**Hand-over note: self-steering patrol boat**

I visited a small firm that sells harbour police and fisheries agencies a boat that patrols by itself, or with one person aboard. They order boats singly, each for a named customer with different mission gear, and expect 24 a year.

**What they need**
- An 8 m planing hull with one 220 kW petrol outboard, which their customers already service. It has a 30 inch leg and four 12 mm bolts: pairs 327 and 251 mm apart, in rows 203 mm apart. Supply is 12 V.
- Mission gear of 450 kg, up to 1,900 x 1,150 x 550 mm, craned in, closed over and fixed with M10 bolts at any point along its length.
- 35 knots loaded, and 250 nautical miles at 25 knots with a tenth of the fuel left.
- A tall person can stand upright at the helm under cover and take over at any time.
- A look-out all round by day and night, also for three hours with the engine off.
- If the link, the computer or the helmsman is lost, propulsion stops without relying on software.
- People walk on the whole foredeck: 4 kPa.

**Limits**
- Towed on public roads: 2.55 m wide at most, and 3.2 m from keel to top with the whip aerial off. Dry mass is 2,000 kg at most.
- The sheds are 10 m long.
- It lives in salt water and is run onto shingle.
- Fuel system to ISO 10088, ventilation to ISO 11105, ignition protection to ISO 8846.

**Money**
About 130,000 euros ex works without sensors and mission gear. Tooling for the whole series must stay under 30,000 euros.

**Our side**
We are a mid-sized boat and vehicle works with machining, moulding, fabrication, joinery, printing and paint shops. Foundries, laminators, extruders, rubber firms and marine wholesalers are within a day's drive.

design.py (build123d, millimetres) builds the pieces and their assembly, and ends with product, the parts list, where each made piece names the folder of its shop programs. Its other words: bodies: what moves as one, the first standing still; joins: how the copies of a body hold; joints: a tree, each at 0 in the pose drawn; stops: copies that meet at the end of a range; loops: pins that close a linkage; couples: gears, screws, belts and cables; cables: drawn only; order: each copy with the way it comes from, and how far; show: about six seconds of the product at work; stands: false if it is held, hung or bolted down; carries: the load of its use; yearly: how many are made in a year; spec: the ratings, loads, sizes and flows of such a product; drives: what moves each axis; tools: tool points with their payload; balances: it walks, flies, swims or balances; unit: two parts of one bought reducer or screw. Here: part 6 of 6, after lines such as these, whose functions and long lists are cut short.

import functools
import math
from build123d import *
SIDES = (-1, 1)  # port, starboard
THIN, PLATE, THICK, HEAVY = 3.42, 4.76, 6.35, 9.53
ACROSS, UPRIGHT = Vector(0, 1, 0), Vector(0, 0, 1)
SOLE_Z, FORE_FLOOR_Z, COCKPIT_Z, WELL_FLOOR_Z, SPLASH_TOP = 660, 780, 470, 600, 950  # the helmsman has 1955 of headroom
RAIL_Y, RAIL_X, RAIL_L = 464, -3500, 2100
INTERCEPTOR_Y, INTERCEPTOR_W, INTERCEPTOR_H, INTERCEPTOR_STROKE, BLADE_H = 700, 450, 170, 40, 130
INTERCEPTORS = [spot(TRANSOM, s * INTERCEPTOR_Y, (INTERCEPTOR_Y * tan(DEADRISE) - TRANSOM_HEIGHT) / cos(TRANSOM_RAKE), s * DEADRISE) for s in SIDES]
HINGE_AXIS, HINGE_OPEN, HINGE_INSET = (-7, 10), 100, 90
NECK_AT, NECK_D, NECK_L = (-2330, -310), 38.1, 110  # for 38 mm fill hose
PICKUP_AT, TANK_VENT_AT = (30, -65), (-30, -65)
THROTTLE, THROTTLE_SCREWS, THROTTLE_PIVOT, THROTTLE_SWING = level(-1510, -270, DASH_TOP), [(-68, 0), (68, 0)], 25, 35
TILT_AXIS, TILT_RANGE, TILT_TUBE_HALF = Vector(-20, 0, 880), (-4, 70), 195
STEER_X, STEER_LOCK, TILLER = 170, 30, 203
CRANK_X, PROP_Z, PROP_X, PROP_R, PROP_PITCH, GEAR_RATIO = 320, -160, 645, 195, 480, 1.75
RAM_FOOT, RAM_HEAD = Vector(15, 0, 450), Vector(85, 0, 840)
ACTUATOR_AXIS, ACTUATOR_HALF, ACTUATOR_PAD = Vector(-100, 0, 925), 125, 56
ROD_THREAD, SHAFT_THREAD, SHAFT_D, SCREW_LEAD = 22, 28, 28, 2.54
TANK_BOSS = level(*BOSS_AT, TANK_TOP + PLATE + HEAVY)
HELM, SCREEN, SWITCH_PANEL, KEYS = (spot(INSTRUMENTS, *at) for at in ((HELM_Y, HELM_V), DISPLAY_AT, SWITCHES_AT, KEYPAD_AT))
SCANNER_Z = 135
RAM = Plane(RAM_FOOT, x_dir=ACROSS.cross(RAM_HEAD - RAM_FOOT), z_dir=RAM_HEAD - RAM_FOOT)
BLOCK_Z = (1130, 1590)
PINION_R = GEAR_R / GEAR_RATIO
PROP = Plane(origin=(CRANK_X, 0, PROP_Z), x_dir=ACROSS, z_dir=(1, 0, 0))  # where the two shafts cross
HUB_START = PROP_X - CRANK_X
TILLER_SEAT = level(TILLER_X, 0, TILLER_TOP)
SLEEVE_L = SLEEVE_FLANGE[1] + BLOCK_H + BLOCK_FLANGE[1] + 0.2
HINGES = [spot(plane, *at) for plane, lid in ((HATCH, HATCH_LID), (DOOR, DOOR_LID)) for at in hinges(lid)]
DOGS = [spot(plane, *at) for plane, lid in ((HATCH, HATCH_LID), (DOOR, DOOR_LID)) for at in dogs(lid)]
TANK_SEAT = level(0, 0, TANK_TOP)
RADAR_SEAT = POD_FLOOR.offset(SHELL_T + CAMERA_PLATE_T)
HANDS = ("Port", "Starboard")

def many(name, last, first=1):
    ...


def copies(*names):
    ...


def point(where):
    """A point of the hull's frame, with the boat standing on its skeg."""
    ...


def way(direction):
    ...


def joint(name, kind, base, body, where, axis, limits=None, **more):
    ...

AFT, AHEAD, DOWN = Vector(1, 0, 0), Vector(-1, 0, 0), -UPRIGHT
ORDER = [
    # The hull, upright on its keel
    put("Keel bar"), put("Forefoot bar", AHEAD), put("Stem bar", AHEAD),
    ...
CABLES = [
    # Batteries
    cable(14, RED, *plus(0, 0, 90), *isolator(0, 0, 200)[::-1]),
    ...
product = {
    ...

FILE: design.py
    "joints": [
        joint("tilt", "hinge", "hull", "swivel bracket", TILT_AXIS, -ACROSS, TILT_RANGE),
        joint("steer", "hinge", "swivel bracket", "engine", (STEER_X, 0, TILT_AXIS.Z), UPRIGHT, (-STEER_LOCK, STEER_LOCK)),
        joint("propeller", "hinge", "engine", "propeller", PROP.from_local_coords((0, 0, HUB_START)), AHEAD),
        joint("crankshaft", "hinge", "engine", "crankshaft", (CRANK_X, 0, BLOCK_Z[0]), UPRIGHT),
        joint("astern gear", "hinge", "engine", "astern gear", PROP.from_local_coords((0, 0, PINION_R)), AHEAD),
        joint("trim swing", "hinge", "hull", "trim cylinder", RAM_FOOT, ACROSS),
        joint("trim stroke", "slide", "trim cylinder", "trim rod", RAM_HEAD, RAM.z_dir),
        joint("steering stroke", "slide", "swivel bracket", "steering carriage", ACTUATOR_AXIS, ACROSS),
        joint("block slide", "slide", "steering carriage", "slide block", TILLER_SEAT.origin, AFT),
        joint("steering rotor", "hinge", "steering carriage", "steering rotor", ACTUATOR_AXIS, ACROSS),
        *[joint(f"{hand.lower()} interceptor", "slide", "hull", f"{hand.lower()} blade", plane.origin, -plane.y_dir, (0, INTERCEPTOR_STROKE)) for hand, plane in zip(HANDS, INTERCEPTORS)],
        joint("radar", "hinge", "hull", "scanner", RADAR_SEAT.offset(SCANNER_Z).origin, UPRIGHT),
        joint("wheel", "hinge", "hull", "wheel", HELM.origin, HELM.z_dir, holds_by=copies("Wheel", "Helm unit")),
        joint("throttle", "hinge", "hull", "throttle lever", THROTTLE.offset(THROTTLE_PIVOT).origin, -ACROSS, (-THROTTLE_SWING, THROTTLE_SWING), holds_by=copies("Throttle lever", "Throttle base")),
        *[joint(f"dog {k}", "hinge", "hull", f"dog {k}", plane.origin, plane.z_dir, holds_by=[f"Dog-{k}", f"Dog post-{k}"]) for k, plane in enumerate(DOGS, 1)],
        *[joint(lid, "hinge", "hull", lid, HINGES[2 * k].from_local_coords((HINGE_AXIS[0], 0, HINGE_AXIS[1])), -HINGES[2 * k].y_dir, (0, HINGE_OPEN), after={f"dog {2 * k + n}": 90 for n in (1, 2)},
                holds_by=[f"Hinge leaf-{2 * k + 1}", f"Hinge base-{2 * k + 1}"]) for k, lid in enumerate(("hatch", "door"))],
    ],
    "stops": [
        *[{"joint": f"{hand.lower()} interceptor", "at": end, "between": [f"Interceptor carriage-{k}", f"Interceptor housing-{k}"]} for k, hand in enumerate(HANDS, 1) for end in (0, INTERCEPTOR_STROKE)],
        *[{"joint": "throttle", "at": s * THROTTLE_SWING, "between": copies("Throttle lever", "Throttle base")} for s in SIDES],
        *[{"joint": lid, "at": HINGE_OPEN, "between": [f"Hinge leaf-{k}", f"Hinge base-{k}"]} for k, lid in ((1, "hatch"), (3, "door"))],
    ],
    "loops": [
        {"between": ["trim rod", "swivel bracket"], "at": point(RAM_HEAD), "axis": way(ACROSS)},
        {"between": ["slide block", "engine"], "at": point(TILLER_SEAT.offset(SLEEVE_L / 2).origin), "axis": way(UPRIGHT)},
    ],
    "couples": [
        {"follows": "crankshaft", "drive": "propeller", "ratio": -GEAR_RATIO, "between": copies("Drive shaft", "Propeller shaft"), "unit": True},  # the crankshaft drives, and the dog clutch is drawn in ahead
        {"follows": "astern gear", "drive": "propeller", "ratio": -1, "between": copies("Astern gear", "Propeller shaft"), "unit": True},
        {"follows": "steering rotor", "drive": "steering stroke", "ratio": 360 / SCREW_LEAD, "between": copies("Actuator rotor", "Actuator shaft"), "unit": True},
    ],
    "drives": [
        # Bore 80 at 170 and 200 bar, on an arm of 110 mm that falls to 67 at full tilt. Thrust at 40 knots and the engine's weight ask 8100; the brake is its check valves
        {"joint": "tilt", "by": copies("Trim cylinder", "Trim rod"), "rated": 8400, "peak": 9900, "speed": 4, "brake": True},
        {"joint": "steer", "by": copies("Actuator stator", "Actuator rotor"), "rated": 1000, "peak": 1500, "speed": 18, "brake": True},  # 3.2 N m on a lead of 2.54, less the bushes' friction, on the 203 mm tiller at full lock
        {"joint": "propeller", "by": copies("Powerhead", "Drive shaft"), "rated": 650, "peak": 720, "speed": 19200, "brake": False},  # 220 kW at 3200 rpm
        # At 40 knots the water presses each blade with 2.5 kN, which its guides turn into 400 N of friction; the brake is a self-locking screw
        *[{"joint": f"{hand.lower()} interceptor", "by": [f"Interceptor housing-{k}", f"Interceptor carriage-{k}"], "rated": 750, "peak": 1100, "speed": 20, "brake": True} for k, hand in enumerate(HANDS, 1)],
        {"joint": "radar", "by": copies("Radar base", "Radar spindle"), "rated": 0.5, "peak": 1, "speed": 288, "brake": False},
    ],
    "tools": [{"on": "Payload sole-1", "at": point((RAIL_X, 0, SOLE_Z + PLATE)), "payload_kg": 450}],
    "carries": [{"on": many("Payload rail", 2), "newtons": 4400}],
    "cables": CABLES,
    "order": ORDER,
    "show": [
        {"move": {"throttle": 30, "propeller": 720, "radar": 240, "tilt": -4, "port interceptor": 40, "starboard interceptor": 40}, "seconds": 1},
        {"move": {"wheel": -270, "steer": 30, "propeller": 1800, "radar": 480, "tilt": 6, "port interceptor": 0}, "seconds": 1},
        {"move": {"wheel": 270, "steer": -30, "propeller": 3240, "radar": 840, "port interceptor": 40, "starboard interceptor": 0}, "seconds": 1.5},
        {"move": {"wheel": 0, "steer": 0, "throttle": 0, "propeller": 3960, "radar": 1080, "port interceptor": 0}, "seconds": 1},
        {"move": {"tilt": 70, "radar": 1440}, "seconds": 1.5},
        {"move": {"tilt": 0, "radar": 1800}, "seconds": 1.5},
    ],
    "stands": False,
    "balances": True,
    "spec": {"grams": 1_800_000, "size": [8900, 2530, 3940], "volts": 12,
             "flows": [{"of": "petrol", "bar": 0.2, "in": point(TANK_SEAT.from_local_coords((*NECK_AT, NECK_L))), "out": point(TANK_BOSS.from_local_coords((*PICKUP_AT, 40))), "bore": 8}]},
}
